We run cleanrooms for electronics and medical assembly, and staff carry dust in on their clothing.
We need a one-person air shower: a booth with two doors, built into the cleanroom wall, that blows people clean on the way in.

1. Volume 300 a year. Works cost no more than 5,000 euros each.
2. It stands through an opening 1,230 mm wide and 2,120 mm high in a wall 100 mm thick. With doors shut it may take 1,500 mm along the walking direction, over everything that sticks out. Mass up to 350 kg.
3. The floor may be 5 mm out of level and takes M8 anchors.
4. Standing space at least 650 x 700 mm, clear of anything on walls and doors. A person with a load weighs up to 130 kg.
5. Air reaches both sides of the body, leaving its outlets at 20 m/s or more. Each outlet can be aimed by hand at least 25 degrees every way.
6. Blowing time can be set up to 60 s, and counts only while air really flows.
7. It uses the filters we stock: H13 to EN 1822, 630 x 630 x 69 mm, and G4, 775 x 380 x 17 mm. Filters and fan are changed from inside the booth.
8. Both doors are never open together in use. A stop button, our fire alarm (a volt-free opening contact) or a power cut frees both at once.
9. Doors shut by themselves, need no more than 60 N at the handle, and take a 300 N shove at the handle when fully open. One can see from outside whether the booth is occupied.
10. Supply: 380 V three-phase, 50 Hz, with neutral and earth, fused at 16 A. Input up to 1 kW.
11. Noise up to 75 dB(A) at 1 m.
12. Indoors, 10 to 35 °C; wiped daily with 70% isopropanol.

---

**Getting a fan, a filter and a person into 1,230 mm**

The wall opening rules the layout. I make the body 1,200 wide and 2,100 high, which leaves 15 mm each side and 20 above for sealing. Depth is 1,000, because the door closers' elbows will stand out at both ends.

Air must come from both sides. The obvious layout is two equal cabinets with a blower in each. The H13 filter with its pressure box, the clamps and the nozzles need a column 285 wide. Two of them leave 660 between the inner walls, and about 600 from a stop button to the tips of the opposite nozzles. That misses the 650, and it pays for a second blower and filter. So I use one fan cabinet of 285 and a slim wall of 145 with no blower or filter, whose air plenum is fed across the roof. The inner walls are then 800 apart. From the stop button to the tips of the opposite nozzles, about 740 stays free.

The cross duct is 298 x 74 inside. Half the air, 0.106 m³/s, runs through it at 4.8 m/s, a velocity pressure of 14 Pa. The jets need about 430 Pa, so both walls should blow nearly alike.

**Air**

I choose twelve nozzles of 30 bore, six a side, in two columns of three. At 25 m/s they pass 12 x 707 mm² x 25 m/s = 0.212 m³/s, or 763 m³/h. Eighteen would ask for 1,145 m³/h and half as much power again, which brings the input close to the 1 kW. I estimate 820 Pa in all: 430 for the jets, 160 for the H13 filter, and the rest for prefilter, guard and ducts. A bought forward-curved blower rated 900 m³/h at 850 Pa covers that, with a 750 W motor.

Air enters a low grille and the G4 panel, goes up through the blower into a pressure box, and passes the H13 filter. A leak in that box would put unfiltered air straight into the clean side, so its corners are welded tight. The filter's seat is one piece of 2.5 sheet. Eight clamps press the filter with 200 N each.

For noise, the 13.5 kg blower stands on four rubber mounts of 30 N/mm. Its natural frequency is √(120,000/13.5)/2π = 15 Hz against 46 Hz running speed, so about an eighth of the unbalance gets through. A flexible connector joins it to the deck.

Each nozzle is a spun ball of 36 radius, held against a dished seat by a ring of soft sponge. It tilts 30 degrees before its spout meets the seat.

Filters and blower come out into the passage. The fan-side nozzle panel covers an opening 710 wide for the 630 filter. The return opening, 800 x 412, passes the blower.

**A shell that carries itself**

A skeleton of 40 x 40 x 2 tube, with eight posts and a frame at floor and roof, would take 8 x 2.1 + 4 x 1.2 + 4 x 1.0 = 26 m at 2.4 kg/m, or 61 kg, and bring the booth to some 384 kg. I leave it out. Folded 1.0 sheet carries the booth, with 1.5 in plinths and door frames and 2 in the floor. Each cabinet is two half shells, an inner wall and end caps, welded.

The material is stainless 304: isopropanol doesn't touch it, it needs no paint that could chip, and it costs less than 316. At 300 a year the cost aim rules out press tools for large panels, so most sheet parts are laser-cut and folded. Small pieces can earn tools: the cable bridges, 31 to a booth, are stamped, and the status bezels are moulded.

The floor pan rests on six box tubes 50 x 25 x 1.5. A 130 kg person is 1,275 N; I take 1,500 N on one tube, spread over a 300 mm shoe. The moment is 1,500 x (2 x 762 - 300)/8 = 230 N m, and over 1,800 mm³ that is about 127 MPa. Hollow levelling screws M24 let the M8 anchors pass through them, so levelling and anchoring share eight places.

**Doors that lock but never trap**

A bolt can jam when someone leans on the door. I use magnet locks of 1,800 N, which let go when the current stops. The fire alarm's contact and both stop buttons' contacts lie in series with the locks and with the fan contactor's coil, so they act by wire, whatever the controller does. Reed contacts tell the controller which door is open. An air pressure switch on the cross duct lets the shower time count.

The leaves are 690 x 1,930 x 40: two 1.0 skins bonded to edge channels and a foam core, with a window 430 x 680 over its black edging, glazed on both faces. Each hangs on three stainless hinges and has a size 2 closer. I don't let the closer's arms act as the open stop. A shove of 300 N at the handle, 618 from the hinge pin, would load them, so an overhead stay takes it at 100 degrees. The stay's arm passes the pin at 114, and carries 300 x 618/114 = 1,630 N. Its bracket has four M6 screws.

**Bought parts and assembly**

I buy the blower, filters, closers, stays, locks, hinges, glass, switchgear and 24 V supply. The main switch stands 102 out of the right side, on the entry half, so the booth goes into the wall exit end first, with the alarm socket's cap off.

Base, cabinets, roof and frames are welded first. Cabinets are bolted to base and roof over foam seals, and the door frames are shimmed in. Then the blower goes in through the return opening. Power wiring is connected and tested while the ducts are open, and the 24 V looms follow. The filter is clamped and leak-tested before the nozzle panels are hung. The doors come last, and the ramps are bonded to the floor pan on site.

**Check against the brief**

1. Cost: not costed. One blower, no skeleton, 304 and few tools serve it; quotes and working hours have to show before release whether it stays within 5,000 euros.
2. Opening: met, 15 mm each side; the roof lids' screws reach 2,105 and pass under 2,120. Length: met, 1,320 over the closers' elbows and 1,000 + 2 x 245 = 1,490 over the ramps. Mass: met, but the modules and the two ramps add up to 31 + 50 + 72 + 19 + 38 + 106 + 7 = 323 kg of the 350 allowed, against the 275 I had aimed for. The doors with their frames are the heaviest share.
3. Levelling and anchors: met; screwed 5 mm down, a foot still stands 10 mm deep in its boss.
4. Standing space: met, about 740 wide for the 650, and 784 between the door handles for the 700. Floor load: 127 MPa in one tube by calculation; to be tested, because the plinths' edges carry the tubes' ends.
5. Jets: 25 m/s calculated, to be tested. Aim: met, 30 degrees where 25 are asked.
6. Time: to be tested; it rests on the controller's program, which is to allow up to 99 s. Set at 250 Pa, the air switch would still count a shower at about 19 m/s once the filter clogs. So it is set to open while the slowest jet still measures 20 m/s: by calculation at 430 x (20/25)² = 275 Pa, and higher by what the air loses between duct and nozzles. Below that no shower counts until the filter is changed.
7. Filters and access: met. The 630 filter comes out through 710, the G4 panel with its grille, and the blower, 440 x 331, through 800 x 412.
8. Release: met by the wiring. Interlock: not met yet. It rests on the controller's program, and both doors are unlocked at rest, so two people who pull at the same instant might beat it. The exit door must stay locked at rest, and a request button on the clean side free it only while the entry door is shut and locked. The button's input on the controller board and its leads in the rear loom have to be worked out. The model that follows has neither this nor the upright locks, soft edges, drop-down seals, packing strips, warning plate and polycarbonate lenses and diffuser named below; all of them hold up its release.
9. Handle force: the closer gives 13 to 20 N m, multiplied by up to 1.63 in its arms; 20 x 1.63/0.618 = 53 N, to be tested. Self-closing: to be tested, because fully open only about 2 N m is left at the weakest spring. Shove: to be tested; I estimate 120 MPa in the top hinge. View inside: met, through 380 x 630 of clear glass in each door.
10. Supply: met, about 2 A through an inlet and a switch made for 400 V and 16 A. Input: 0.85 kW rated, to be tested; I estimate 430 W at the shaft.
11. Noise: to be tested.
12. Surroundings: 10 to 35 °C harms none of the materials; the bought parts' data sheets have to confirm it for them. Wiping: not met yet, because alcohol can craze the acrylic of the status lenses and the lamp's diffuser. Both must change to polycarbonate; the wiping to be tested on seals and plastics.

Some trade-offs remain. The lock hangs under the door head and leaves 1,855 over the threshold, so tall people must stoop or hit their heads. The locks must move upright onto the strike jambs, above shoulder height because they narrow the doorways, and what still hangs overhead needs soft edges. The way of the locks' leads through the jambs and the armatures' hold in the leaves have to be worked out, and so does the soft edge of the stay's arm, which passes only 2 above its track. The floor lies 27 mm up, a step to trip on, so a solid rubber ramp leads up to each door. It is 245 long, of the (1,500 - 1,000)/2 = 250 that are free there. Where the feet lift the booth off an uneven floor, up to 5 mm of the step remain; a packing strip under the ramp, still to be drawn, must take that up. One can still trip over the threshold, which stands 20 mm higher. A drop-down seal in each leaf must replace it; its seat in the leaf's foot has to be worked out, and whether the closer can press it down. The motor's overload relay resets by itself, to spare a climb to the roof, so a fault shows only as missing air. It could also restart the fan under someone's hands, so when the air fails the program keeps the contactor off until the start key is pressed. A program alone is too little here: the main switch must be padlocked at 0 before the grille comes off, and a warning plate, which the model lacks, has to say so. In parts of the slim wall no hand can reach, and there the light leads hang free between ties.

design.py (build123d, millimetres) builds the pieces and their assembly, and ends with product, the parts list, where each made piece names the folder of its shop programs. Its other words: bodies: what moves as one, the first standing still; joins: how the copies of a body hold; joints: a tree, each at 0 in the pose drawn; flexible: thin and springy; stops: copies that meet at the end of a range; loops: pins that close a linkage; order: each copy with the way it comes from, and how far; show: about six seconds of the product at work; carries: the load of its use; yearly: how many are made in a year; spec: the ratings, loads, sizes and flows of such a product; drives: what moves each axis; tools: tool points with their payload; harnesses: wires and cables with their ends, holds and runs, cut to length. Part 1 of 6:

FILE: design.py
"""Single-person stainless steel air shower: a fan cabinet, a slim nozzle wall fed across the roof, two interlocked doors."""

import math

from build123d import *


# Body
WIDTH, DEPTH, HEIGHT = 1200, 1000, 2100
SLIM_COLUMN, FAN_COLUMN = 145, 285
FLOOR, PLINTH, ROOF_BAND = 27, 55, 100
EAVES = HEIGHT - ROOF_BAND
DOORWAY = WIDTH - SLIM_COLUMN - FAN_COLUMN
MIDDLE = (SLIM_COLUMN - FAN_COLUMN) / 2  # x of the passage's centre line
T, STOUT = 1, 1.5  # sheet of the shell, and of frames and other loaded pieces
LONG_BEND, LONG_R = 1200, 3  # longer bends, and all in the door frames, have this inside radius
FIT = 0.2  # gap at a corner, a bonded edge or a sliding fit
SEAL, SEAL_FREE = 2, 3  # foam seals, squeezed and free

# Standard threads: clearance hole; clinch nut's hole, body and height; nut's flats and height
CLEAR = {3: 3.4, 4: 4.5, 5: 5.5, 6: 6.6, 8: 9, 10: 11}
CLINCH_HOLE = {4: 5.4, 5: 6.4, 6: 8.7}
CLINCH_BODY = {4: (7.9, 2), 5: (8.7, 2), 6: (11, 4)}
NUT = {4: (7, 3.2), 6: (10, 5.2)}
STANDOFF_HOLE, STANDOFF = 4.2, 10  # M3
WASHERS, TOOTHED = {3: (3.2, 7, 0.5), 4: (4.3, 9, 0.8), 6: (6.4, 12, 1.6), 10: (10.5, 20, 2)}, 0.7  # bore, outside, thickness
WASHER = WASHERS[6][2]
LOCK_WASHERS, LOCK_WASHER = {4: (4.4, 7.6), 5: (5.4, 9), 6: (6.5, 10.8)}, 1.8  # wedge pairs, DIN 25201
SPACERS = {4: (4.3, 8), 5: (5.3, 10), 6: (6.6, 22)}  # bore and outside; screws that pass a foam seal clamp on these
SPACER_HOLE = {4: 7.7, 5: 9.7, 6: 21.3}  # in the foam, which grips them
SUNK_HEAD = 2.24  # ISO 10642, in diameters
WELD_NUT_PILOT = 12.5  # DIN 929 M10

# Base
FLOOR_T = 2
CHANNEL_W, CHANNEL_PITCH, CHANNELS = 50, 160, 6  # closed section
CHANNEL_L, CHANNEL_H = DOORWAY - 4 * FLOOR_T, FLOOR - FLOOR_T
ANCHOR_D, ANCHOR_WELL = 40, 20
ANCHOR_GRID = (CHANNEL_L - ANCHOR_D, (CHANNELS - 1) * CHANNEL_PITCH - CHANNEL_W - ANCHOR_D)  # against the end channels
FOOT_D, FOOT_PITCH, FOOT_H, FOOT_KEY = 24, 1.5, 15, 10  # hollow levelling screws, which the floor anchors pass through
FOOT_IN, FOOT_PASS = STOUT + ANCHOR_D / 2, 24  # a foot in a plinth's corner, and the room round its plug
BEARER_W, BEARER_H, BEARER_T = 40, 24, 2.5  # across the top caps, for the lifting eyes
CORNER_END, CORNER_EDGE, CORNER_PASS = 460, 65, 21  # the eyes from the middle and from the outer skin, their room

# Cabinets. Wall coordinates: x along the wall, y up from the ground, z out of the inner wall into the passage
SET_BACK = 15  # inner walls behind the columns' edges
PASSAGE = DOORWAY + 2 * SET_BACK
SLIM_DEEP, FAN_DEEP = SLIM_COLUMN - SET_BACK, FAN_COLUMN - SET_BACK
WALL_FOOT, WALL_TOP = PLINTH + SEAL, EAVES - SEAL
SEAM_FLANGE, CAP_FLANGE = 15, 20
BOLT_END, BOLT_MID, BOLT_EDGE, BOLT_HOLE = 420, 168, 35, 7.5  # bolts to base and roof
DECK = 496  # underside of the decks
PLENUM, PLENUM_COPE = 550, 4.5  # width of the slim wall's air room, and what its sides' bends lose at the ends
CHASE = 385  # cable ways from the middle
PORT_L, PORT_EDGE = 280, 30  # air ports into the roof
PORT_SPAN, PORT_PITCH, PORT_HOLE, CHASE_PCD = 320, 65, 6.5, 70  # screws round the ports, and round the fan cabinet's cable way
PORT_BAND, EDGE_BAND, SEAL_EYE = 18, 8, 32  # roof seals: along those screws, under the roof's edge, and round a bolt's spacer
STIFFENER_W, STIFFENER_PITCH, BOX_STAY_W = 40, 500, 60
PLUG_WELD, PLUG_WELD_PITCH, PLUG_WELDS = 6, 130, 5
GLAND_HOLE, CABLE_PASS = 20.2, 36

# Nozzle panels and covers
PANEL_Y, PANEL_H, SLIM_OPENING, FAN_OPENING = 1160, 1140, 500, 710
LAP, GASKET_LAP, GASKET_BAND = 25, 15, 16  # of a cover and its gasket round the opening
GASKET_EYE, GASKET_EYE_R = 20, 6  # round each screw's spacer
COVER_GAP, PANEL_FOAM = 5, 8  # a cover's gasket of soft foam, squeezed and free
FOLD = COVER_GAP + T
SCREW_PITCH = 200  # the most along a gasket
RIB, DEEP_RIB, PANEL_RIBS, WALL_RIB_L = 20, 30, 6, 940
HOOK_Y, HOOK_IN, HOOK_W, HOOK_REACH, HOOK_LIP = 490, 17, 20, 12, 8  # from the panel's middle and the opening's side
PERCH_L, PERCH_H, PERCH_NOTCH, PERCH_FLARE = 34, 20, 4, 2  # tongues of the inner wall that the hooks hang on
COVER_Y, COVER_H = 240, 280
NOZZLE_PITCH = (360, 420)  # two columns of three
NOZZLE_BORE, NOZZLE_T, NOZZLE_TILT = 30, 0.8, 30
BALL_R, SPOUT, BALL_RIM = 36, 42, -55  # spout's tip from the centre, latitude of the inlet's rim
SEAT_D, SEAT_DISH, SEAT_MOUTH = 130, 12, 61.5
NOZZLE_HOLE, NOZZLE_PCD = 96, 116
PAD_BACK, PAD_T, PAD_BORE, PAD_D, CUP_FLOOR, CUP_BORE = 14, 6, 68, 82, 78, 68
BALL_Z = -SEAT_DISH - math.sqrt(BALL_R**2 - (SEAT_MOUTH / 2) ** 2)

# Filters
PREFILTER_W, PREFILTER_H, PREFILTER_T = 775, 380, 17  # G4 panel
FILTER_PLAY = 0.4  # on each side of a filter, which is sold at its size or up to 2 under
RETURN_Y, RETURN_W, RETURN_H, RETURN_LAP = 286, 800, 412, 20
RAIL_LIP, RAIL_DEEP = 13, RIB + PREFILTER_T + FILTER_PLAY + T
CATCH_L, CATCH_W, CATCH_T, CATCH_RISE, CATCH_LEAD = 60, 10, 0.4, 8, 9
SLOT, SLOT_PITCH, SLOTS, GRILLE_FOOT = (96, 10), (106, 20), (7, 17), 8
HEPA, HEPA_T, HEPA_RIM = 630, 69, 20  # EN 1822 H13 panel
HEPA_SEAL, HEPA_SEAL_FREE, HEPA_SEAL_EDGE, GUIDE_L, GUIDE_DEEP = 4, 6, 2, 150, 60
BOX_W, BOX_H, BOX_DEEP, HEPA_RISE = 720, 900, 105, 60  # pressure box, and the filter above its middle
BOX_Y, BOX_Z = DECK + T + BOX_H / 2, -FAN_DEEP + SEAM_FLANGE + T + BOX_DEEP
HEPA_WINDOW, BOX_WINDOW, SEAT_FRAME, SEAT_FLANGE, SEAT_T = HEPA - 2 * HEPA_RIM, 676, 710, 20, 2.5
CLAMP_PITCH, CLAMP_OUT, CLAMP_HEEL, CLAMP_W, CLAMP_T, CLAMP_STUD = 300, HEPA / 2 + 10, 24, 30, 3, 105
CLAMP_SLEEVE, CLAMP_RISE, CLAMP_TOE = 10, 87, 30
THRUST_Y = (HEPA - HEPA_RIM) / 2 - CLAMP_OUT  # a clamp's screw, over the middle of the filter's rim
THRUST_L, THRUST_PAD_D, THRUST_PAD_H, THRUST_FLOOR, THRUST_POINT = 30, 12, 7, 2, 4.5  # DIN 6332 M6 in a pad DIN 6311

# Blower, a bought unit. Its coordinates are the wall's, from the wheel's axis on the inner face of the motor's side plate
SCROLL_W, SCROLL_T, SCROLL_SIDE = 110, 1, 1.5
SCROLL_TOP, SCROLL_LEFT, SCROLL_LOW, SCROLL_RIGHT = 126, 146, 168, 190  # the spiral from the axis
SCROLL_RADII, SCROLL_RIM = (178, 156, 135, 10), 11
OUTLET_L, OUTLET_Y, OUTLET_RIM, OUTLET_END, OUTLET_T = 170, 154, 15, 22, 2
OUTLET_X, OUTLET_GRID = SCROLL_RIGHT - OUTLET_L / 2, (196, 60)
CONNECTOR_H, CONNECTOR_FOLD, CONNECTOR_T, DECK_PORT = 60, 4, 0.6, 90  # flexible connector, and the width of the port over it
FAN_X, FAN_Y, FAN_Z = 100, DECK - CONNECTOR_H - OUTLET_T - OUTLET_Y, BOX_Z - (BOX_DEEP + DECK_PORT) / 2
FAN_FOOT, FAN_FOOT_W, FAN_BASE_T, FAN_BASE_X = 172, 70, 3, (SCROLL_RIGHT - SCROLL_LEFT) / 2
MOUNT_GRID, MOUNT_EDGE, MOUNT_D, MOUNT_H = (410, 110), 15, 20, 25
RAIL_TOP, RAIL_T = FAN_Y - FAN_FOOT - FAN_BASE_T - MOUNT_H, 2
WHEEL_D, WHEEL_EYE, WHEEL_Z, WHEEL_T = 225, 192, 10, 1.2
VANES, VANE_L, VANE_T, VANE_R, VANE_LEGS = 38, 88, 0.8, 7, (13, 10)  # curved forward
VANE_CIRCLE, VANE_LEAN = 193, -20  # inlet edges, and their angle to the radius
INLET_D, INLET_R, INLET_DEEP, INLET_RIM, INLET_PCD = 186, 10, 12, 250, 232
GUARD_EYE, GUARD_SLOT, GUARD_BAR, GUARD_RINGS, GUARD_SPOKES = 206, 6, 2.5, 8, 12
ROTOR_D, ROTOR_L, ROTOR_FLANGE, STATOR_D = 138, 110, 168, 108
MOTOR_SINK, CARRIER_D, CARRIER_T, CARRIER_SPAN, CARRIER_ARM = 11, 152, 3, 230, (30, 10)  # the motor's cup and its four arms
FAN_BOX, FAN_BOX_AT, FAN_GLAND = (60, 60, 40), (160, -110), 20  # terminal box
FAN_RPM, FAN_WATTS, FAN_BAR = 2750, 750, 0.0082

# Doorways. Door coordinates: x from the middle toward the hinges, y up from the ground, z out of the booth's face
FRAME_FACE = 33.5
FRAME_DEEP, REBATE, STOP = 75, 45, 21.5
FRAME_GAP, BEAD = 1.5, 6  # to columns, plinths and roof, and the depth of the silicone that it is pointed with
REVEAL, SOFFIT = DOORWAY / 2 - FRAME_FACE, EAVES - FRAME_FACE
FRAME_R = LONG_R + STOUT
THRESHOLD = 20
RAMP, RAMP_TIP = 245, 3  # out of the booth's face, and its thickness at the far end
LUG_YS, LUG_Z, LUG_H, LUG_T, LUG_HOLE, KEY_HOLE = (150, 1000, 1900), -22, 80, 3, 8, 13
SHIM = 30
GASKET_W, GASKET_H, GASKET_R, GASKET_WALL, GASKET_RISE, GASKET_IN = 9, 6.5, 0.5, 1, 30, 8
GASKET_X, GASKET_LOW, GASKET_TOP = REVEAL - GASKET_IN, FLOOR + 8, SOFFIT - GASKET_IN  # outer edges
LEAF_W, LEAF_H, LEAF_GAP = 690, 1930, 5
LEAF_T, SKIN, STILE, RAIL = 40, 1, 20, 50
LEAF_Y = FLOOR + LEAF_GAP + LEAF_H / 2
CORE_W, CORE_H = LEAF_W - 2 * (SKIN + STILE + FIT), LEAF_H - 2 * (SKIN + RAIL + FIT)
WINDOW_W, WINDOW_H, WINDOW_Y, BORDER = 430, 680, 1457, 25
GLASS, GLAZING_LIP, GLAZING_WALL, SPACER_R, TAPE_W, TAPE_T = 5, 10, 2, 0.5, 12, 2
GLAZING_DEEP = SKIN + GLAZING_WALL + GLASS + TAPE_T
CUT_W, CUT_H = WINDOW_W - 2 * GLAZING_LIP, WINDOW_H - 2 * GLAZING_LIP  # in the core
PANE = (CUT_W - 2 * GLAZING_WALL, CUT_H - 2 * GLAZING_WALL)
SKIN_OPENING = [side - 2 * (BORDER - GLAZING_WALL - FIT) for side in (WINDOW_W, WINDOW_H)]  # the skins lap the panes by 10.8
HANDLE_X, HANDLE_Y, HANDLE_SPAN, HANDLE_OUT = -270, 1086, 270, 57
HANDLE_D, HANDLE_BEND, POST_D, POST_H, POST_CHAMFER = 22, 44, 28, 11, 1
SPACER_D, CORE_RELIEF = 20, 14
BUSH_D, BUSH_H, BUSH_NECK, BUSH_GROOVE, BUSH_PLAY = 16, 8, 13, 4.15, 0.15  # under the inner handle
HINGE_YS, HINGE_L, KNUCKLE, HINGE_GAP = (255, 1570, 1770), 100, 14, 6.5
HINGE_X, HINGE_Z = (LEAF_W + HINGE_GAP) / 2, KNUCKLE / 2
HINGE_LEAF, HINGE_T, HINGE_PIN = 38, 3, 8
BACKING_X, BACKING_W, BACKING_L, BACKING_T = -27, 30, 110, 5
HINGE_HOLES = [(-38, -29), (-13, -19), (13, -19), (38, -29)]  # along and behind the pin
DOOR_OPEN = 100
CLOSER_X, CLOSER_Y, CLOSER_L, CLOSER_H, CLOSER_OUT = 165, 1938, 180, 40, 58
CLOSER_EAR, CLOSER_GRID, CLOSER_BARREL, CLOSER_CROWN, CLOSER_SHOULDER = 12, (162, 19), 148, 84, 40
CLOSER_PLATE = (76, 26, 1)  # on the barrel's crown
PINION, ELBOW, SHOE = (140, 30), (-10, 150), (250, 14)  # x and z of the closer's three pivots, the shoe's
ARM_L, FOREARM_L = math.dist(PINION, ELBOW), math.dist(SHOE, ELBOW)
FOREARM_SLEEVE, FOREARM_CLAMP = (220, 120, 22, 18), (155, 40, 27, 23)  # its adjuster: from the shoe, long, wide, high
ARM_Y, ARM_HUB, ARM_T, FOREARM_Y, FOREARM_W, FOREARM_T, PIVOT_D = 1972, 14, 8, 1999, 18, 12, 8
SHOE_L, SHOE_H, SHOE_T, SHOE_X, SHOE_Y = 130, 28, 4, 25, -15  # its middle from the forearm's pivot
SHOE_SCREW_X, SHOE_SCREW_Y, SHOE_PITCH = 15, -20, 64
SHOE_BACKING_L, SHOE_BACKING_H, SHOE_BACKING_T = 104, 27.5, 3
LEDGE, LEDGE_T = -(FOREARM_T + FIT) / 2, 8  # of the shoe, under the forearm
LOCK_X, LOCK_L, LOCK_H, LOCK_T, LOCK_PITCH, LOCK_Z = -235, 170, 38, 25, 150, -60
LOCK_Y = SOFFIT - STOP - LOCK_H / 2
LOCK_BACKING_W, LOCK_CABLE_HOLE, LOCK_BUSH = 20, 11, 5  # the plug on the lock's leads passes that hole
ARMATURE_T, ARMATURE_FLOAT, ARMATURE_SEAT, ARMATURE_PIN, ARMATURE_PITCH = 11, 2, 4, 4, 100
ARMATURE_BACKING_W, ARMATURE_BACKING_H, ARMATURE_BACKING_T = 50, 46, 3
# An overhead stay on the inside ends the door's swing: a track on the leaf, and an arm from a bracket under the head's stop
TRACK_X, TRACK_L, TRACK_W, TRACK_H, TRACK_END, TRACK_TOP = 41, 352, 28, 18, 18, 6  # its top from its screws
SLIDER_D, SLIDER_H, SLIDER_Z, BUFFER_L = 20, 11, -LEAF_T - TRACK_W / 2, 15
STAY_PIVOT, STAY_L, STAY_W, STAY_T, STAY_PIN = (180, LOCK_Z), 285, 25, 6, 10
STAY_HOLES, STAY_BRACKET_L, STAY_BRACKET_T = [(-55, 0), (-30, 0), (30, 0), (55, 0)], 130, 5  # from the pivot
REED_X, REED_Z, REED_D, REED_L = -80, -20, 10, 15
HEAD_CABLES = [(LOCK_X, LOCK_Z), (REED_X, REED_Z)]  # their leads are pushed straight up into the roof

# Status units
STATUS_Y, STATUS_W, STATUS_H, STATUS_T = 1840, 135, 60, 4
LENS_W, LENS_H, LENS_T, LENS_PITCH = 40, 36, 3, 52
STATUS_SIDE, STATUS_RIM, STATUS_RECESS, LENS_R = 11, 6, 0.8, 4
STATUS_CUT, STATUS_POST, STATUS_PITCH, STATUS_WALL, STATUS_ROOT = (110, 46), 10, 24, 1.8, 0.5
BARB, BARB_W, BARB_L, BARB_LAND, BARB_SPAN, BARB_Z = 0.7, 12, 6, 0.5, 40, -T - FIT / 2
DRAFT = 1
STATUS_BOARD, STATUS_SOCKET = (102, 38), (6, 0)
BOARD_T, BOARD_R, BOARD_HOLE = 1.6, 2, 3.2

# Control fascia and presence sensor, in the slim wall
FASCIA_X, FASCIA_Y, FASCIA, FASCIA_CUT, FASCIA_GRID = -355, 1350, (120, 280), (96, 236), (90, 258)
DISPLAY_Y, DISPLAY_VIEW, DISPLAY_GRID = 80, (64.5, 16), (75, 31)
DISPLAY_WINDOW = (80, 25, 0.8)
KEY_Y, KEY_PITCH, KEYS, KEY_TRAVEL, KEY_SEAT = 32, 26, 3, 1.5, 12.2
SPEAKER_Y, SPEAKER_GRID = -20, (33, 33)
STOP_Y, STOP_TRAVEL, STOP_SEAT = -85, 5, 22.3  # hole to IEC 60947-5-1
SENSOR_Y, SENSOR_W, SENSOR_H, SENSOR_D, SENSOR_HOLES = 440, 15.6, 48.5, 42, [(-34, -18.5), (-34, 18.5)]
SENSOR_PLUG_X, SENSOR_PLUG_L = -13, 11
BACKPACK_AT, BACKPACK_H, XH_HEADER = (-8, 6), 10.5, (12.4, 5.8, 7)  # the display's serial board, and its header JST XH 4
KEY_DEEP, KEY_TAB_PITCH, SPEAKER_TAB_AT, SPEAKER_TAB_PITCH, TAB_L = 18, 5, (-17.5, 0, -7), 8, 5  # solder tabs
STOP_DEEP, STOP_ENTRIES = 47, (10, 24)  # spring terminals in the back of the two contact blocks
RELEASE_Y, RELEASE_PLATE, RELEASE_PITCH, RELEASE_CUT = 1200, (60, 100), 76, (34, 42)  # stop button on the clean side

# Roof
HATCH, HATCH_PITCH, LID_LAP, LID_RIB_IN = (1150, 320), 630, 18, 5
DUCT_L, DUCT_W, DUCT_H = 1150, 300, 75
CEILING_DROP, WELL, WELL_Y, WELL_R = 25, (740, 250), 290, 10
CEILING = EAVES - CEILING_DROP
LAMP_D, LAMP_RIM, LAMP_T, LAMP_H, LAMP_PCD = 140, 172, 4, 20, 158
LAMP_LEAD_Y, LAMP_NOTCH = 40, 14  # its leads leave in a notch of its back, clear of the ceiling's edge as it goes in
PLATE, PLATE_GRID, PLATE_FLANGE = (680, 226), (650, 190), 20  # power plate
DIN_X, DIN_L, DIN_H, DIN_PITCH = 185, 260, 7.5, 240  # EN 60715 rail
TERMINAL_BAR = 2.5  # leaves 2.7 of insulation between neighbouring poles
TERMINAL = (5.2, 47.7, 42, 24, 31.5, 1)  # wide, high, deep, nose, shoulder, poles
# The contactor's coil and the overload relay's opening contact are each drawn as a fourth pole
DEVICES = {"Circuit breaker": (71.2, 85, 68, 45, 44, 4), "Control breaker": (17.8, 85, 68, 45, 44, 1), "Contactor": (45, 58, 73, 35, 51, 4),
           "Overload relay": (45, 66, 70, 38, 48, 4), "Rail terminal": TERMINAL, "Earth terminal": TERMINAL, "Rail end stop": (8, 45, 30, 20, 20, 0)}
ON_RAIL = ["Rail end stop", *["Earth terminal"] * 2, *["Rail terminal"] * 3, "Rail end stop", "Overload relay", "Contactor", "Circuit breaker",
           "Control breaker", "Rail end stop"]
TRUNK_X, TRUNK_Y, TRUNK_L, TRUNK, TRUNK_WALL, TRUNK_SLOT, TRUNK_PITCH = 85, 88, 450, 40, 1.5, 6, 15  # slotted wiring ducts
TRUNK_SILL, TRUNK_LID, TRUNK_LAP, TRUNK_BEAD, TRUNK_BEAD_Z = 8, 1, 4, 0.6, 37
DECK_TRUNK_X, DECK_TRUNK_L = 425, 210  # the rear duct goes on over the fan cabinet
DIN_FOOT, ENTRY_Z, ENTRY_DEEP = 5.5, 22, 4  # a device's lips below the rail's face, and its wire entries above it
SUPPLY_X, SUPPLY, SUPPLY_GRID, SUPPLY_STEP, SUPPLY_PAD = -50, (99, 82, 30), (74, 62), 18, 2
SUPPLY_SCREWS = [(SUPPLY[0] / 2 - 8, 9.5 * k) for k in range(-2, 3)]  # L, N, earth, 0 V, 24 V
CONTROLLER_X, CONTROLLER, CONTROLLER_GRID = -220, (160, 100), (150, 90)
SWITCH_Y, SWITCH_Z = -STIFFENER_PITCH / 2, 1725  # main switch, on the fan cabinet's side, at a height to IEC 60204-1
SWITCH_CASE, SWITCH_WALL, SWITCH_LID, SWITCH_GRID, SWITCH_W = (90, 130, 70), 3, 20, (70, 146), 43
SWITCH_PITCH, SWITCH_ENTRY_Z = 9, 55  # its terminals stand clear of the case when the cover is off
SWITCH_RING, SWITCH_RING_H, PADLOCK_HOLE = 60, 16, 7
CONDUIT_D, CONDUIT_OUT, CONDUIT_THREAD, ELBOW_LEG, ELBOW_BORE, ELBOW_BEND = 20, 25, 10, 30, 15, 14  # from the main switch up into the roof
CONDUIT_TOP = EAVES + ROOF_BAND / 2 - SWITCH_Z
CONDUIT_L = CONDUIT_TOP - ELBOW_LEG - SWITCH_CASE[1] / 2 + 2 * CONDUIT_THREAD
MAINS_DEEP = 16
AIR_X, AIR_Z, AIR_D, AIR_H, AIR_PITCH, AIR_EAR, AIR_TAP = -465, 40, 54, 35, 68, 3, 5  # pressure switch on the cross duct
AIR_TAB, AIR_TAB_PITCH = (6.3, 0.8, 8), 12  # flat tabs to IEC 61210
EARTH_AT, BOND_STUD = (530, -335), (CORNER_END, -45)  # the earth bar on the roof deck, and a stud on the fan cabinet's top cap
EARTH_BAR, EARTH_SPAN, EARTH_PITCH = (15, 130, 6), 110, 20  # its two studs, and its four ways
EARTH_STUD_L, STUD_FLANGE, RING_T, RING_L = 20, 1, 1, 20  # weld studs M6, and ring terminals
TAG_D, TAG_W, TAG_REACH, TAG_RISE = 28, 14, 26, 17  # the conduit's earth tag, and the hole in its tongue
ALARM_Y, ALARM_D, ALARM_L, ALARM_CAP = WELL_Y, 12, 14, 34  # M12 socket for the fire alarm's contact, in the roof's band
SOCKET_L, SOCKET_TAIL, PLUG_RING, PLUG_L, PLUG_THREAD = 18, 25, 8, 72, 22  # motor connectors, from the sheet

# What holds and guards the wiring
GROMMETS = {"Grommet": (30, 24), "Door grommet": (16, 12)}  # hole and bore, which the plugs pass
TRIM_H, TRIM_GRIP, TRIM_BACK, TRIM_LIP, TRIM_BITE = 4, 5, 1.5, 2, 0.1  # edge trim round the wells
TRIMS = {"Long edge trim": WELL[0] - 2 * WELL_R, "Short edge trim": WELL[1] - 2 * WELL_R}
FLAT, TALL = "Tie bridge", "Tall tie bridge"  # the tall one keeps a thick cable a bend's radius off the sheet
BRIDGES, BRIDGE_W, BRIDGE_FOOT = {FLAT: (16, 7), TALL: (30, 28)}, 10, 12  # span and height
TIE_MOUNT, TIE_MOUNT_H = 19, 4.5
CLIP_W, CLIP_T, CLIP_ARM, CLIP_RISE = 10, 1.2, 8, 20  # P-clips: band, the screw beyond the cable, their spacers on the power plate
REAR_RUN, EARTH_RUN, CEILING_RUN = 460, -390, -425  # y of two runs on the roof deck, x of the one under it
TIE_PITCH, CHASE_TIES = 140, 5  # those in the slim wall's chase are within a hand's reach of the fascia's opening
RISER_X, RISER_Y, RISER_PITCH, RISER_TIES = 440, 1230, 300, 4  # motor cable, on the fan wall's back, where the column hides the welds
FASCIA_RUN, FASCIA_TIES, FASCIA_PLUG = -33, (-40, 5), 13  # on the fascia's back; its plug keeps the loom off the opening's edge

LOW = (Align.CENTER, Align.CENTER, Align.MIN)
TOP = (Align.CENTER, Align.CENTER, Align.MAX)
CUT = Mode.SUBTRACT


# Patterns


def grid(span, at=(0, 0)):
    """The four corners of a rectangle."""
    return [(at[0] + i * span[0] / 2, at[1] + j * span[1] / 2) for i in (-1, 1) for j in (-1, 1)]


def ring(d, count, start=0, at=(0, 0)):
    turns = [math.radians(start + 360 * k / count) for k in range(count)]
    return [(at[0] + d / 2 * math.cos(a), at[1] + d / 2 * math.sin(a)) for a in turns]


def row(pitch, count):
    return [(k - (count - 1) / 2) * pitch for k in range(count)]


def border(w, h, across, up, y=0):
    """Evenly spaced points round a rectangle."""
    return [(a, y + b) for i, a in enumerate(row(w / (across - 1), across)) for j, b in enumerate(row(h / (up - 1), up))
            if i in (0, across - 1) or j in (0, up - 1)]


def roof_bolts(deep):
    """Along and across a cabinet, from the middle of its end cap."""
    return grid((2 * BOLT_END, deep - 2 * BOLT_EDGE))


def base_bolts(deep):
    return roof_bolts(deep) + [(-BOLT_MID, 0), (BOLT_MID, 0)]


def port_screws(deep):
    """Round the openings by which air under pressure reaches the joint between a cabinet and the roof."""
    span = PORT_SPAN, deep - PORT_EDGE
    round_chase = ring(CHASE_PCD, 4, 45, (CHASE, 0)) if deep == FAN_DEEP else []
    return border(*span, *[math.ceil(side / PORT_PITCH) + 1 for side in span]) + round_chase


def plinth_feet(deep):
    """In the two outer corners, under the cabinet's columns."""
    return [(x, deep / 2 - FOOT_IN) for x in row(DEPTH - 2 * FOOT_IN, 2)]


def corner_points(deep):
    """Lifting eyes, from the middle of a cabinet's end cap."""
    return [(x, deep / 2 - CORNER_EDGE) for x in (-CORNER_END, CORNER_END)]


def gasket_screws(w, h, lap=LAP, y=0):
    """Round an opening of this size."""
    return border(w + lap, h + lap, *[math.ceil((side + lap) / SCREW_PITCH) + 1 for side in (w, h)], y)


def clip_stud(d, at):
    return at * Pos(d / 2 + CLIP_ARM, 0)


def trunk_slots(length):
    return row(TRUNK_PITCH, length // TRUNK_PITCH - 1)


def trunk_screws(length):
    return [(x, 0) for x in row(0.4 * TRUNK_L, length // SCREW_PITCH + 1)]


def armature_holes(y):
    """For its screw and its two guide pins."""
    return [(LOCK_X + x, y) for x in row(ARMATURE_PITCH / 2, 3)]


def grille_screws(y=0):
    return border(RETURN_W + RETURN_LAP, PREFILTER_H, 2, 3, y)


def track_holes(y):
    return [(TRACK_X + x, y) for x in row(TRACK_L - TRACK_END, 2)]


def hooks(opening, y=0):
    return [(x, y + HOOK_Y) for x in row(opening - 2 * HOOK_IN, 2)]


NOZZLES = [(x, y) for x in row(NOZZLE_PITCH[0], 2) for y in row(NOZZLE_PITCH[1], 3)]
SLIM_CHASES, FAN_CHASES = [(-CHASE, 0), (CHASE, 0)], [(CHASE, 0)]
SLIM_WALL_NUTS = gasket_screws(SLIM_OPENING, COVER_H, y=COVER_Y) + grid(FASCIA_GRID, (FASCIA_X, FASCIA_Y))
HANDLE_HOLES = [(HANDLE_X, HANDLE_Y - LEAF_Y + y) for y in row(HANDLE_SPAN, 2)]
HINGE_SCREWS = [(y + a, HINGE_Z + b) for y in HINGE_YS for a, b in HINGE_HOLES]
SHOE_HOLES = [(SHOE_SCREW_X + x, SHOE_SCREW_Y) for x in row(SHOE_PITCH, 2)]
LOCK_HOLES = [(x, 0) for x in row(LOCK_PITCH, 2)]
LID_SCREWS = gasket_screws(*HATCH, LID_LAP)
HOOD_NUTS = [(x, middle + y) for middle in row(HATCH_PITCH, 2) for x, y in LID_SCREWS]
STATUS_SCREWS = [(0, y) for y in row(STATUS_PITCH, 2)]
FILTER_SIDES = [Rot(0, 0, a) for a in (0, 90, 180, 270)]
CLAMP_PLACES = [side * Pos(x, CLAMP_OUT) for side in FILTER_SIDES for x in row(CLAMP_PITCH, 2)]
TRUNK_NUTS = [(TRUNK_X + x, y) for x, _ in trunk_screws(TRUNK_L) for y in (-TRUNK_Y, TRUNK_Y)]
DECK_TRUNK = Pos(DECK_TRUNK_X, TRUNK_Y - WELL_Y)
IN_CHASE = ["key 3", "key 2", "emergency stop", "key 1", "display", "speaker", "entry status", "sensor"]
SOCKETS = {**{name: (-70, y) for name, y in zip(IN_CHASE, row(10, len(IN_CHASE)))},  # headers on the controller board
           "entry reed": (-34, -42), "entry lock": (-15, -42), "coil": (28, -42), "supply": (70, 14), "fire alarm": (-52, 42),
           "exit stop": (-37, 42), "exit status": (-22, 42), "air switch": (-10, 42), "exit lock": (14, 42), "exit reed": (32, 42), "lamp": (50, 42)}
# P-clips: size, place, and the height of the spacer under them
DECK_CLIPS = {"earth clip": (4, Pos(345, EARTH_RUN) * Rot(0, 0, 90), 0), "alarm clip": (4, Pos(480, ALARM_Y) * Rot(0, 0, 90), 0)}
PLATE_CLIPS = {**{f"{name} clip": (4, Pos(CONTROLLER_X + SOCKETS[name][0], -85), CLIP_RISE) for name in ("entry lock", "entry reed")},
               **{f"loom clip {k}": (d, Pos(x, 70) * Rot(0, 0, 90), CLIP_RISE) for k, (d, x) in enumerate(((5, -235), (8, -305)), 1)},
               "motor clip": (8, Pos(325, 78) * Rot(0, 0, -90), STANDOFF)}
# Tie bridges: kind, x, y and the cable's heading in degrees
DECK_TIES = {"front tie": (TALL, -475, -WELL_Y, 180), "front drop": (TALL, (SLIM_DEEP - WIDTH) / 2, -337, -90), "rear drop": (TALL, -490, CHASE, 180),
             "motor tie": (TALL, 375, -295, 135), "alarm tie": (FLAT, 350, ALARM_Y, 0),
             **{f"rear tie {k + 1}": (FLAT, TIE_PITCH * k - 370, REAR_RUN, 0) for k in range(3)},
             **{f"entry reed tie {k}": (FLAT, x, -DEPTH / 2 - REED_Z, 180) for k, x in enumerate((-200, -280), 1)},
             "exit reed tie": (FLAT, -40, DEPTH / 2 + REED_Z, 180), "exit lock tie": (FLAT, 115, DEPTH / 2 + LOCK_Z, 180)}
CEILING_TIES = {**{f"well tie {k}": (FLAT, CEILING_RUN, y, 90) for k, y in enumerate((-185, 205, 205 + TIE_PITCH), 1)},
                **{f"ceiling tie {k + 1}": (FLAT, TIE_PITCH * k - 335, ALARM_Y, 0) for k in range(5)}}
TRUNK_STUDS = [DECK_TRUNK * Pos(x, y) for x, y in trunk_screws(DECK_TRUNK_L)]
DECK_STUDS = TRUNK_STUDS + [clip_stud(d, at) for d, at, _ in DECK_CLIPS.values()]
CLIP_STUDS = [clip_stud(d, at) for d, at, _ in PLATE_CLIPS.values()]
EARTH_STUDS, EARTH_WAYS = [(0, y) for y in row(EARTH_SPAN, 2)], [(0, y) for y in row(EARTH_PITCH, 4)]
RAIL_NUTS = [(DIN_X + x, 0) for x in row(DIN_PITCH, 2)]
CONTROLLER_SCREWS = border(*CONTROLLER_GRID, 3, 2)
VANE_PLACES = [at * Rot(0, 0, VANE_LEAN) for at in PolarLocations(VANE_CIRCLE / 2, VANES)]
OUTLET_SCREWS = grid(OUTLET_GRID, (FAN_X + OUTLET_X, -FAN_Z - (SCROLL_W + FAN_DEEP) / 2))  # in the fan deck
RELEASE_STUDS = [(0, y) for y in row(RELEASE_PITCH, 2)]
AIR_STUDS = [(x, 0) for x in row(AIR_PITCH, 2)]
FASCIA_POSTS = grid(DISPLAY_GRID, (0, DISPLAY_Y)) + grid(SPEAKER_GRID, (0, SPEAKER_Y))
MAINS_PINS = ring(11, 5, 252)  # L1, L2, L3, N, earth
MOTOR_PINS = grid((7, 7))  # U, V, W, earth

# The faces that the modules are built on
SLIM_WALL = Plane((MIDDLE - PASSAGE / 2, 0, 0), (0, 1, 0), (1, 0, 0)).location
FAN_WALL = Plane((MIDDLE + PASSAGE / 2, 0, 0), (0, -1, 0), (-1, 0, 0)).location
ENTRY = Plane((MIDDLE, -DEPTH / 2, 0), (1, 0, 0), (0, -1, 0)).location
EXIT = Plane((MIDDLE, DEPTH / 2, 0), (-1, 0, 0), (0, 1, 0)).location
UP, DOWN, BACK = Rot(-90, 0, 0), Rot(90, 0, 0), Rot(0, 180, 0)  # turn a piece's z upward, downward or into a face
RIGHT, LEFT = Rot(0, 90, 0), Rot(0, -90, 0)
SLIM_PLAN = SLIM_WALL * Pos(0, 0, -SLIM_DEEP / 2) * UP  # on the ground under a cabinet's middle, y toward its outer skin
FAN_PLAN = FAN_WALL * Pos(0, 0, -FAN_DEEP / 2) * UP


# Sheet metal features


def folded(points, t, plane=Plane.XY, radii=None):
    """Section of bent sheet: one face follows the points, the metal lies on their left, inside radii are t unless given."""
    face = [Vector(p) for p in points]
    ways = [(b - a).normalized() for a, b in zip(face, face[1:])]
    left = [Vector(-w.Y, w.X) for w in (ways[0], *ways, ways[-1])]
    back = [p + (a + b) * t / (1 + a.dot(b)) for p, a, b in zip(face, left, left[1:])]
    with BuildSketch(plane) as section:
        with BuildLine():
            for side, corners in ((1, face), (-1, back)):
                at = corners[0]
                for corner, a, b, r in zip(corners[1:], ways, ways[1:], radii or [t] * len(ways)):
                    turn = a.cross(b).Z
                    reach = (r + t if turn * side > 0 else r) * abs(turn) / (1 + a.dot(b))
                    Line(at, corner - a * reach)
                    at = TangentArc(corner - a * reach, corner + b * reach, tangent=a) @ 1
                Line(at, corners[-1])
            Line(face[0], back[0])
            Line(face[-1], back[-1])
        make_face()
    return section.sketch


def channel(length, w, h, t):
    """A channel along y with its web on z = 0 and its legs up."""
    points = [(-w / 2, h), (-w / 2, 0), (w / 2, 0), (w / 2, h)]
    with BuildPart() as bent:
        extrude(folded(points, t, Plane.XZ, [LONG_R if length > LONG_BEND else t] * 2), length / 2, both=True)
    return bent.part


def angle(length, foot=RIB, leg=RIB, t=T):
    """An angle along x with its foot under z = 0, toward +y, and its leg down."""
    with BuildPart() as bent:
        extrude(folded([(foot, 0), (0, 0), (0, -leg)], t, Plane.YZ), length / 2, both=True)
    return bent.part


def tray(l, w, h, t):
    """A pan on z = 0 with four walls folded up; they meet corner to corner, for welding, over a square relief."""
    with BuildPart() as pan:
        add(channel(w - 4 * t, l, h, t))
        add(channel(l - 4 * t, w, h, t), rotation=(0, 0, 90))
        straight = h - 2 * t
        with Locations((0, 0, 2 * t)):
            with GridLocations(l - t, 0, 2, 1):
                Box(t, w - 2 * t - FIT, straight, align=LOW)
            with GridLocations(0, w - t, 1, 2):
                Box(l - 2 * t - FIT, t, straight, align=LOW)
    return pan.part


def blank(w, h, t, r=3):
    """A flat plate on z = 0 with rounded corners."""
    with BuildSketch() as outline:
        RectangleRounded(w, h, r)
    extrude(outline.sketch, t)


def pierce(points, d, plane=Plane.XY, reach=5):
    """Round holes through the sheet that lies at the plane."""
    with BuildSketch(plane) as holes:
        with Locations(*points):
            Circle(d / 2)
    extrude(holes.sketch, reach, both=True, mode=CUT)


def window(w, h, at=(0, 0), plane=Plane.XY, r=2, reach=5):
    """An oblong cut-out through the sheet that lies at the plane."""
    with BuildSketch(plane) as opening:
        with Locations(at):
            RectangleRounded(w, h, r)
    extrude(opening.sketch, reach, both=True, mode=CUT)


def hexagon(flats, z0, z1, mode=Mode.ADD):
    with BuildSketch(Plane.XY.offset(z0)) as outline:
        RegularPolygon(flats / 2, 6, major_radius=False)
    extrude(outline.sketch, z1 - z0, mode=mode)


def turned(*points):
    """A body of revolution about z through the points (radius, z)."""
    with BuildSketch(Plane.XZ) as profile:
        Polygon(*points, align=None)
    revolve(profile.sketch, Axis.Z)


def mitre(length):
    """Cuts both ends of a bar along y at 45 degrees: it has this length at x = 0 and shortens toward -x."""
    with BuildSketch() as keep:
        Polygon((-length / 2, 0), (length / 2, -length), (length / 2, length), align=None)
    extrude(keep.sketch, LEAF_T, both=True, mode=Mode.INTERSECT)


# Base


def make_floor_pan():
    with BuildPart() as pan:
        add(tray(DOORWAY, DEPTH, FLOOR, FLOOR_T), rotation=(180, 0, 0))
        pierce(grid(ANCHOR_GRID), ANCHOR_WELL)
    return pan.part


def make_floor_channel():
    """Oblong tube: with the floor levelled clear of the ground, one alone bears the 1500 N at 126 MPa."""
    with BuildPart() as bearer:
        with BuildSketch(Plane.XZ):
            RectangleRounded(CHANNEL_W, CHANNEL_H, 2 * STOUT)
            RectangleRounded(CHANNEL_W - 2 * STOUT, CHANNEL_H - 2 * STOUT, STOUT, mode=CUT)
        extrude(amount=CHANNEL_L / 2, both=True)
    return bearer.part


def make_anchor_boss():
    with BuildPart() as boss:
        Cylinder(ANCHOR_D / 2, CHANNEL_H, align=TOP)
        Hole(FOOT_D / 2)  # M24 x 1.5
    return boss.part


def plinth(deep):
    with BuildPart() as pan:
        with Locations((0, -SET_BACK / 2)):
            add(tray(DEPTH, deep + SET_BACK, PLINTH, STOUT), rotation=(180, 0, 0))
        pierce(base_bolts(deep), CLINCH_HOLE[6])
        pierce(plinth_feet(deep), FOOT_PASS)
    return pan.part


def make_slim_plinth():
    return plinth(SLIM_DEEP)


def make_fan_plinth():
    return plinth(FAN_DEEP)


def bearer(deep):
    """A channel across a cabinet, with the hole for a weld nut M10."""
    with BuildPart() as beam:
        add(channel(deep - 6 * T, BEARER_W, BEARER_H, BEARER_T))
        pierce([(0, deep / 2 - CORNER_EDGE)], WELD_NUT_PILOT + FIT)
    return beam.part


def make_slim_lifting_bearer():
    return bearer(SLIM_DEEP)


def make_fan_lifting_bearer():
    return bearer(FAN_DEEP)


def seal_outline(deep):
    with BuildSketch() as outline:
        with Locations((0, -SET_BACK / 2)):
            RectangleRounded(DEPTH - 2 * T, deep + SET_BACK - 2 * T, LONG_R)
        with Locations((0, -deep / 2 - SET_BACK)):  # it follows the inner wall between the columns
            RectangleRounded(DEPTH - 2 * FRAME_DEEP, 2 * SET_BACK, T, mode=CUT)
    return outline.sketch


def base_seal(deep):
    """Foam sheet under a cabinet, drawn free."""
    with BuildPart() as seal:
        extrude(seal_outline(deep), SEAL_FREE)
        pierce(base_bolts(deep), SPACER_HOLE[6])
        pierce(plinth_feet(deep), FOOT_PASS)
    return seal.part


def roof_seal(deep, chases=()):
    """Narrow bands of soft sponge, drawn free. The screws round the openings, with under 70 N each, squeeze them by 30 to 33% there."""
    outline, eyes = seal_outline(deep), corner_points(deep)
    with BuildPart() as seal:
        with BuildSketch():
            add(outline)
            RectangleRounded(DEPTH - 2 * (T + EDGE_BAND), deep - 2 * (T + EDGE_BAND), LONG_R, mode=CUT)
            Rectangle(PORT_SPAN + PORT_BAND, deep - 2 * T)
            RectangleRounded(PORT_SPAN - PORT_BAND, deep - PORT_EDGE - PORT_BAND, LONG_R, mode=CUT)
            with GridLocations(2 * BOLT_END, 0, 2, 1):  # rungs and tabs, whose eyes keep the spacers of bolts and lifting eyes
                Rectangle(EDGE_BAND, deep - 2 * T)
            with Locations(*[(x, eyes[0][1]) for x in row(BOLT_END + CORNER_END, 2)]):
                Rectangle(CORNER_END - BOLT_END, EDGE_BAND)
            with Locations(*roof_bolts(deep), *eyes):
                Circle(SEAL_EYE / 2)
            for chase in chases:
                with Locations(chase):
                    Circle((CHASE_PCD + PORT_BAND) / 2)
                    Circle((CHASE_PCD - PORT_BAND) / 2, mode=CUT)
        extrude(amount=SEAL_FREE)
        pierce(roof_bolts(deep), SPACER_HOLE[6])
        pierce(port_screws(deep), SPACER_HOLE[5])
        pierce(eyes, CORNER_PASS)
    return seal.part


def make_slim_base_seal():
    return base_seal(SLIM_DEEP)


def make_fan_base_seal():
    return base_seal(FAN_DEEP)


def make_slim_roof_seal():
    return roof_seal(SLIM_DEEP)


def make_fan_roof_seal():
    return roof_seal(FAN_DEEP, FAN_CHASES)


# Cabinets


def half_shell(deep):
    """Seam flange, half of the side, a column, and the return that the door frame is screwed to."""
    end, jamb = DEPTH / 2, DEPTH / 2 - FRAME_DEEP
    points = [(0, SEAM_FLANGE - deep), (0, -deep), (end, -deep), (end, SET_BACK), (jamb, SET_BACK), (jamb, 0)]
    with BuildPart() as shell:
        extrude(folded(points, T, Plane.XZ.offset(-WALL_TOP), [LONG_R] * 4), WALL_TOP - WALL_FOOT)
        pierce([(end + LUG_Z, y) for y in LUG_YS], CLINCH_HOLE[6], Plane.XY.offset(SET_BACK))
    return shell.part


def slim_shell():
    with BuildPart() as shell:
        add(half_shell(SLIM_DEEP))
        window(*STATUS_CUT[::-1], (STATUS_Y, SET_BACK - SLIM_COLUMN / 2), Plane.YZ.offset(DEPTH / 2), r=1)
    return shell.part

def make_slim_rear_shell():
    column = Plane((DEPTH / 2, RELEASE_Y, SET_BACK - SLIM_COLUMN / 2), (0, 0, -1), (1, 0, 0))
    with BuildPart() as shell:
        add(slim_shell())
        window(*RELEASE_CUT, plane=column)
        pierce(RELEASE_STUDS, 4, column)  # clinch studs M4
    return shell.part


def make_slim_front_shell():
    return mirror(slim_shell(), Plane.YZ)


def make_fan_front_shell():
    with BuildPart() as shell:
        add(half_shell(FAN_DEEP))
        pierce(grid(SWITCH_GRID, (-SWITCH_Y, SWITCH_Z)), 4, Plane.XY.offset(-FAN_DEEP))  # clinch studs M4
    return shell.part


def make_fan_rear_shell():
    return mirror(half_shell(FAN_DEEP), Plane.YZ)


def inner_wall(opening):
    with BuildPart() as wall:
        with Locations((0, (WALL_FOOT + WALL_TOP) / 2)):
            Box(DEPTH - 2 * T, WALL_TOP - WALL_FOOT, T, align=TOP)
        with BuildSketch():
            with Locations((0, PANEL_Y)):
                RectangleRounded(opening, PANEL_H, 2)
            with Locations(*hooks(opening, PANEL_Y - FIT)):  # each perch has a flared notch, which centres the panel on its screws
                seat, mouth = HOOK_W / 2 + FIT, HOOK_W / 2 + PERCH_FLARE
                half = [(PERCH_L / 2, -PERCH_H), (PERCH_L / 2, PERCH_NOTCH), (mouth, PERCH_NOTCH), (seat, 0)]
                Polygon(*half, *[(-x, y) for x, y in half[::-1]], align=None, mode=CUT)
        extrude(amount=-T, mode=CUT)
        pierce(gasket_screws(opening, PANEL_H, y=PANEL_Y), CLINCH_HOLE[5])
    return wall.part


def make_slim_inner_wall():
    with BuildPart() as wall:
        add(inner_wall(SLIM_OPENING))
        window(SLIM_OPENING, COVER_H, (0, COVER_Y))
        window(*FASCIA_CUT, (FASCIA_X, FASCIA_Y))
        window(12, 30, (0, SENSOR_Y))  # the presence sensor looks through here
        pierce(SLIM_WALL_NUTS, CLINCH_HOLE[5])
    return wall.part


def make_fan_inner_wall():
    with BuildPart() as wall:
        add(inner_wall(FAN_OPENING))
        window(RETURN_W, RETURN_H, (0, RETURN_Y))
        pierce(grille_screws(RETURN_Y), CLINCH_HOLE[5])
    return wall.part


def bulkhead(deep):
    """A pan that closes a cabinet's section, notched for the shells' corners and seam flanges."""
    l, w = DEPTH - 2 * T, deep - 2 * T
    with BuildPart() as pan:
        add(tray(l, w, CAP_FLANGE, T))
        with Locations((0, w / 2), *grid((l, w))):  # the welds fill these notches, but no bead is drawn
            Box(2 * (LONG_R + T), 2 * LONG_R, CAP_FLANGE, align=LOW, mode=CUT)
        with BuildSketch(), Locations((0, w / 2)):
            SlotCenterToCenter(2 * (SEAM_FLANGE - T), 2 * (T + FIT), rotation=90)
        extrude(amount=CAP_FLANGE, mode=CUT)
    return pan.part


def bottom_cap(deep):
    with BuildPart() as cap:
        add(bulkhead(deep))
        pierce(base_bolts(deep), BOLT_HOLE)
        pierce(plinth_feet(deep), ANCHOR_WELL)
    return cap.part


def top_cap(deep, chases):
    with BuildPart() as cap:
        add(bulkhead(deep), rotation=(0, 180, 0))
        window(PORT_L, deep - 2 * PORT_EDGE)
        pierce(roof_bolts(deep), CLINCH_HOLE[6])
        pierce(port_screws(deep), PORT_HOLE)
        pierce(corner_points(deep), CLEAR[10])
        pierce(chases, CABLE_PASS)
    return cap.part


def make_slim_bottom_cap():
    return bottom_cap(SLIM_DEEP)


def make_fan_bottom_cap():
    return bottom_cap(FAN_DEEP)


def make_slim_top_cap():
    return top_cap(SLIM_DEEP, SLIM_CHASES)


def make_fan_top_cap():
    return top_cap(FAN_DEEP, FAN_CHASES)


def make_slim_deck():
    with BuildPart() as deck:
        add(bulkhead(SLIM_DEEP))
        pierce(SLIM_CHASES[:1], GROMMETS["Grommet"][0])
    return deck.part


def make_fan_deck():
    with BuildPart() as deck:
        add(bulkhead(FAN_DEEP))
        window(OUTLET_L, DECK_PORT, (FAN_X + OUTLET_X, -FAN_Z - (DECK_PORT + FAN_DEEP) / 2))
        pierce(OUTLET_SCREWS, CLINCH_HOLE[5])
        pierce(FAN_CHASES, GLAND_HOLE)
    return deck.part


def make_plenum_side():
    """Its web fills the section between the flanges of deck and cap, and is welded tight to both."""
    w, length = SLIM_DEEP - 2 * T, WALL_TOP - DECK - 2 * T
    with BuildPart() as side:
        add(channel(length, w, SEAM_FLANGE, T))
        with GridLocations(w, length, 2, 2):  # the bends end a relief short of those flanges
            Box(2 * PLENUM_COPE, 2 * CAP_FLANGE, SEAM_FLANGE, align=LOW, mode=CUT)
        with BuildSketch():
            RectangleRounded(w - 2 * (T + FIT), length, T)
            Rectangle(w, length - 2 * (CAP_FLANGE - T), mode=CUT)
        extrude(amount=T)
    return side.part


def make_skin_stiffener():
    """A top hat: its brims are spot welded to the skin, and its crown, on z = 0, is plug welded to the pressure box's back."""
    half, high = STIFFENER_W / 2, SEAM_FLANGE - 2 * T
    points = [(-half - SEAM_FLANGE, high), (-half, high), (-half, 0), (half, 0), (half, high), (half + SEAM_FLANGE, high)]
    with BuildPart() as hat:
        extrude(folded(points, T, Plane.XZ, [LONG_R] * 4), (WALL_TOP - DECK - 3 * CAP_FLANGE) / 2, both=True)
    return hat.part


def make_box_stay():
    """From one end of the fan cabinet to the other; it holds the pressure box's top against the air's push on the skin."""
    return channel(DEPTH - 2 * T, BOX_STAY_W, RIB, T)


def make_pressure_box():
    with BuildPart() as box:
        add(tray(BOX_W, BOX_H, BOX_DEEP, T), rotation=(0, 180, 0))
        window(BOX_WINDOW, BOX_WINDOW, (0, HEPA_RISE))
        window(OUTLET_L + 2 * OUTLET_END, DECK_PORT, (FAN_X + OUTLET_X, -BOX_DEEP / 2), Plane.XZ.offset(BOX_H / 2))
    return box.part


def make_pressure_box_back():
    with BuildPart() as back:
        blank(BOX_W, BOX_H, T, r=2)
        pierce([(x, HEPA_RISE + y) for x in row(STIFFENER_PITCH, 2) for y in row(PLUG_WELD_PITCH, PLUG_WELDS)], PLUG_WELD)
    return back.part


def make_seat_frame():
    """One piece, laser welded into the pressure box 25 outside the gasket's land; it stays flat within 0.5 under the gasket's 1600 N."""
    with BuildPart() as frame:
        add(tray(SEAT_FRAME, SEAT_FRAME, SEAT_FLANGE, SEAT_T), rotation=(0, 180, 0))
        window(HEPA_WINDOW, HEPA_WINDOW)  # seat for a HEPA filter 630 x 630
        pierce(CLAMP_PLACES, 6)  # clinch studs M6
    return frame.part


def make_wall_rib():
    return angle(WALL_RIB_L)


def make_filter_guide():
    """Four stand round the HEPA filter; the lowest reaches past its centre of mass, so that it stands unclamped."""
    return angle(GUIDE_L, leg=GUIDE_DEEP)


def make_clamp_sleeve():
    """The post that a clamp is tightened onto, clear of the filter."""
    with BuildPart() as sleeve:
        Cylinder(CLAMP_SLEEVE / 2, CLAMP_RISE, align=LOW)
        Hole(CLAMP_SLEEVE / 2 - STOUT)
    return sleeve.part


def make_filter_clamp():
    """Its middle bears on the sleeve and its heel on the pressure box. The screw in its toe presses the filter with 200 N, for 114 MPa here."""
    points = [(CLAMP_HEEL, T - CLAMP_RISE), (CLAMP_HEEL, CLAMP_T), (-CLAMP_TOE, CLAMP_T)]
    with BuildPart() as clamp:
        extrude(folded(points, CLAMP_T, Plane.YZ), CLAMP_W / 2, both=True)
        pierce([(0, 0)], CLEAR[6])
        pierce([(0, THRUST_Y)], CLINCH_HOLE[6])
    return clamp.part


def make_fan_rail():
    with BuildPart() as rail:
        add(channel(MOUNT_GRID[1] + 2 * MOUNT_EDGE, 60, RAIL_TOP - WALL_FOOT - T, RAIL_T), rotation=(180, 0, 0))
        pierce([(0, y) for y in row(MOUNT_GRID[1], 2)], CLINCH_HOLE[6])
    return rail.part


def make_sensor_bracket():
    with BuildPart() as bracket:
        extrude(folded([(0, -20), (0, 0), (-SENSOR_D - 3, 0)], STOUT, Plane.XZ), 28, both=True)
        pierce(SENSOR_HOLES, CLINCH_HOLE[4])
    return bracket.part


# Panels and nozzles


def cover(w, h):
    """A shallow tray over an opening of this size, with its face on z = 0."""
    with BuildPart() as panel:
        add(tray(w + 2 * LAP, h + 2 * LAP, FOLD, T), rotation=(180, 0, 0))
        pierce(gasket_screws(w, h), CLEAR[5])
    return panel.part


def cover_gasket(w, h):
    """Drawn free; it seals inside the screws, and its closed eyes keep their spacers on the cover."""
    size = w + 2 * GASKET_LAP, h + 2 * GASKET_LAP
    with BuildPart() as gasket:
        blank(*size, PANEL_FOAM)
        with BuildSketch(), Locations(*gasket_screws(w, h)):
            RectangleRounded(GASKET_EYE, GASKET_EYE, GASKET_EYE_R)
        extrude(amount=PANEL_FOAM)
        window(*[side - 2 * GASKET_BAND for side in size], reach=PANEL_FOAM)
        pierce(gasket_screws(w, h), SPACER_HOLE[5], reach=PANEL_FOAM)
    return gasket.part


def nozzle_panel(opening):
    with BuildPart() as panel:
        add(cover(opening, PANEL_H))
        pierce(NOZZLES, NOZZLE_HOLE)
        pierce([stud for at in NOZZLES for stud in ring(NOZZLE_PCD, 3, 90, at)], 6)  # room for the studs' weld flanges
    return panel.part


def make_slim_nozzle_panel():
    return nozzle_panel(SLIM_OPENING)


def make_fan_nozzle_panel():
    return nozzle_panel(FAN_OPENING)


def make_slim_panel_gasket():
    return cover_gasket(SLIM_OPENING, PANEL_H)


def make_fan_panel_gasket():
    return cover_gasket(FAN_OPENING, PANEL_H)


def make_slim_panel_rib():
    return angle(SLIM_OPENING - RIB, leg=DEEP_RIB)


def make_fan_panel_rib():
    return angle(FAN_OPENING - RIB, leg=DEEP_RIB)


def make_panel_hook():
    """Two carry a nozzle panel while its screws are out; it is lifted off with them."""
    points = [(RIB, 0), (0, 0), (0, -HOOK_REACH), (-HOOK_LIP, -HOOK_REACH)]
    with BuildPart() as hook:
        extrude(folded(points, STOUT, Plane.YZ), HOOK_W / 2, both=True)
    return hook.part


def make_nozzle_seat():
    rim = NOZZLE_HOLE / 2 - 2
    points = [(SEAT_MOUTH / 2, -SEAT_DISH), (rim - SEAT_DISH, -SEAT_DISH), (rim, 0), (SEAT_D / 2, 0)]
    with BuildPart() as seat:
        revolve(folded(points, NOZZLE_T, Plane.XZ, (3, 3)), Axis.Z)
    return seat.part


def make_nozzle_ball():
    bore, neck, inside = NOZZLE_BORE / 2, NOZZLE_BORE / 2 + NOZZLE_T, BALL_R - NOZZLE_T
    with BuildPart() as ball:
        with BuildSketch(Plane.XZ) as wall:
            with BuildLine():
                outer = CenterArc((0, 0), BALL_R, BALL_RIM, math.degrees(math.acos(neck / BALL_R)) - BALL_RIM)
                inner = CenterArc((0, 0), inside, BALL_RIM, math.degrees(math.acos(bore / inside)) - BALL_RIM)
                Polyline(outer @ 1, (neck, SPOUT), (bore, SPOUT), inner @ 1)
                Line(inner @ 0, outer @ 0)
            make_face()
            fillet(wall.vertices().sort_by_distance(outer @ 1)[0], 3)
            fillet(wall.vertices().sort_by_distance(inner @ 1)[0], 3 + NOZZLE_T)
        revolve(axis=Axis.Z)
    return ball.part
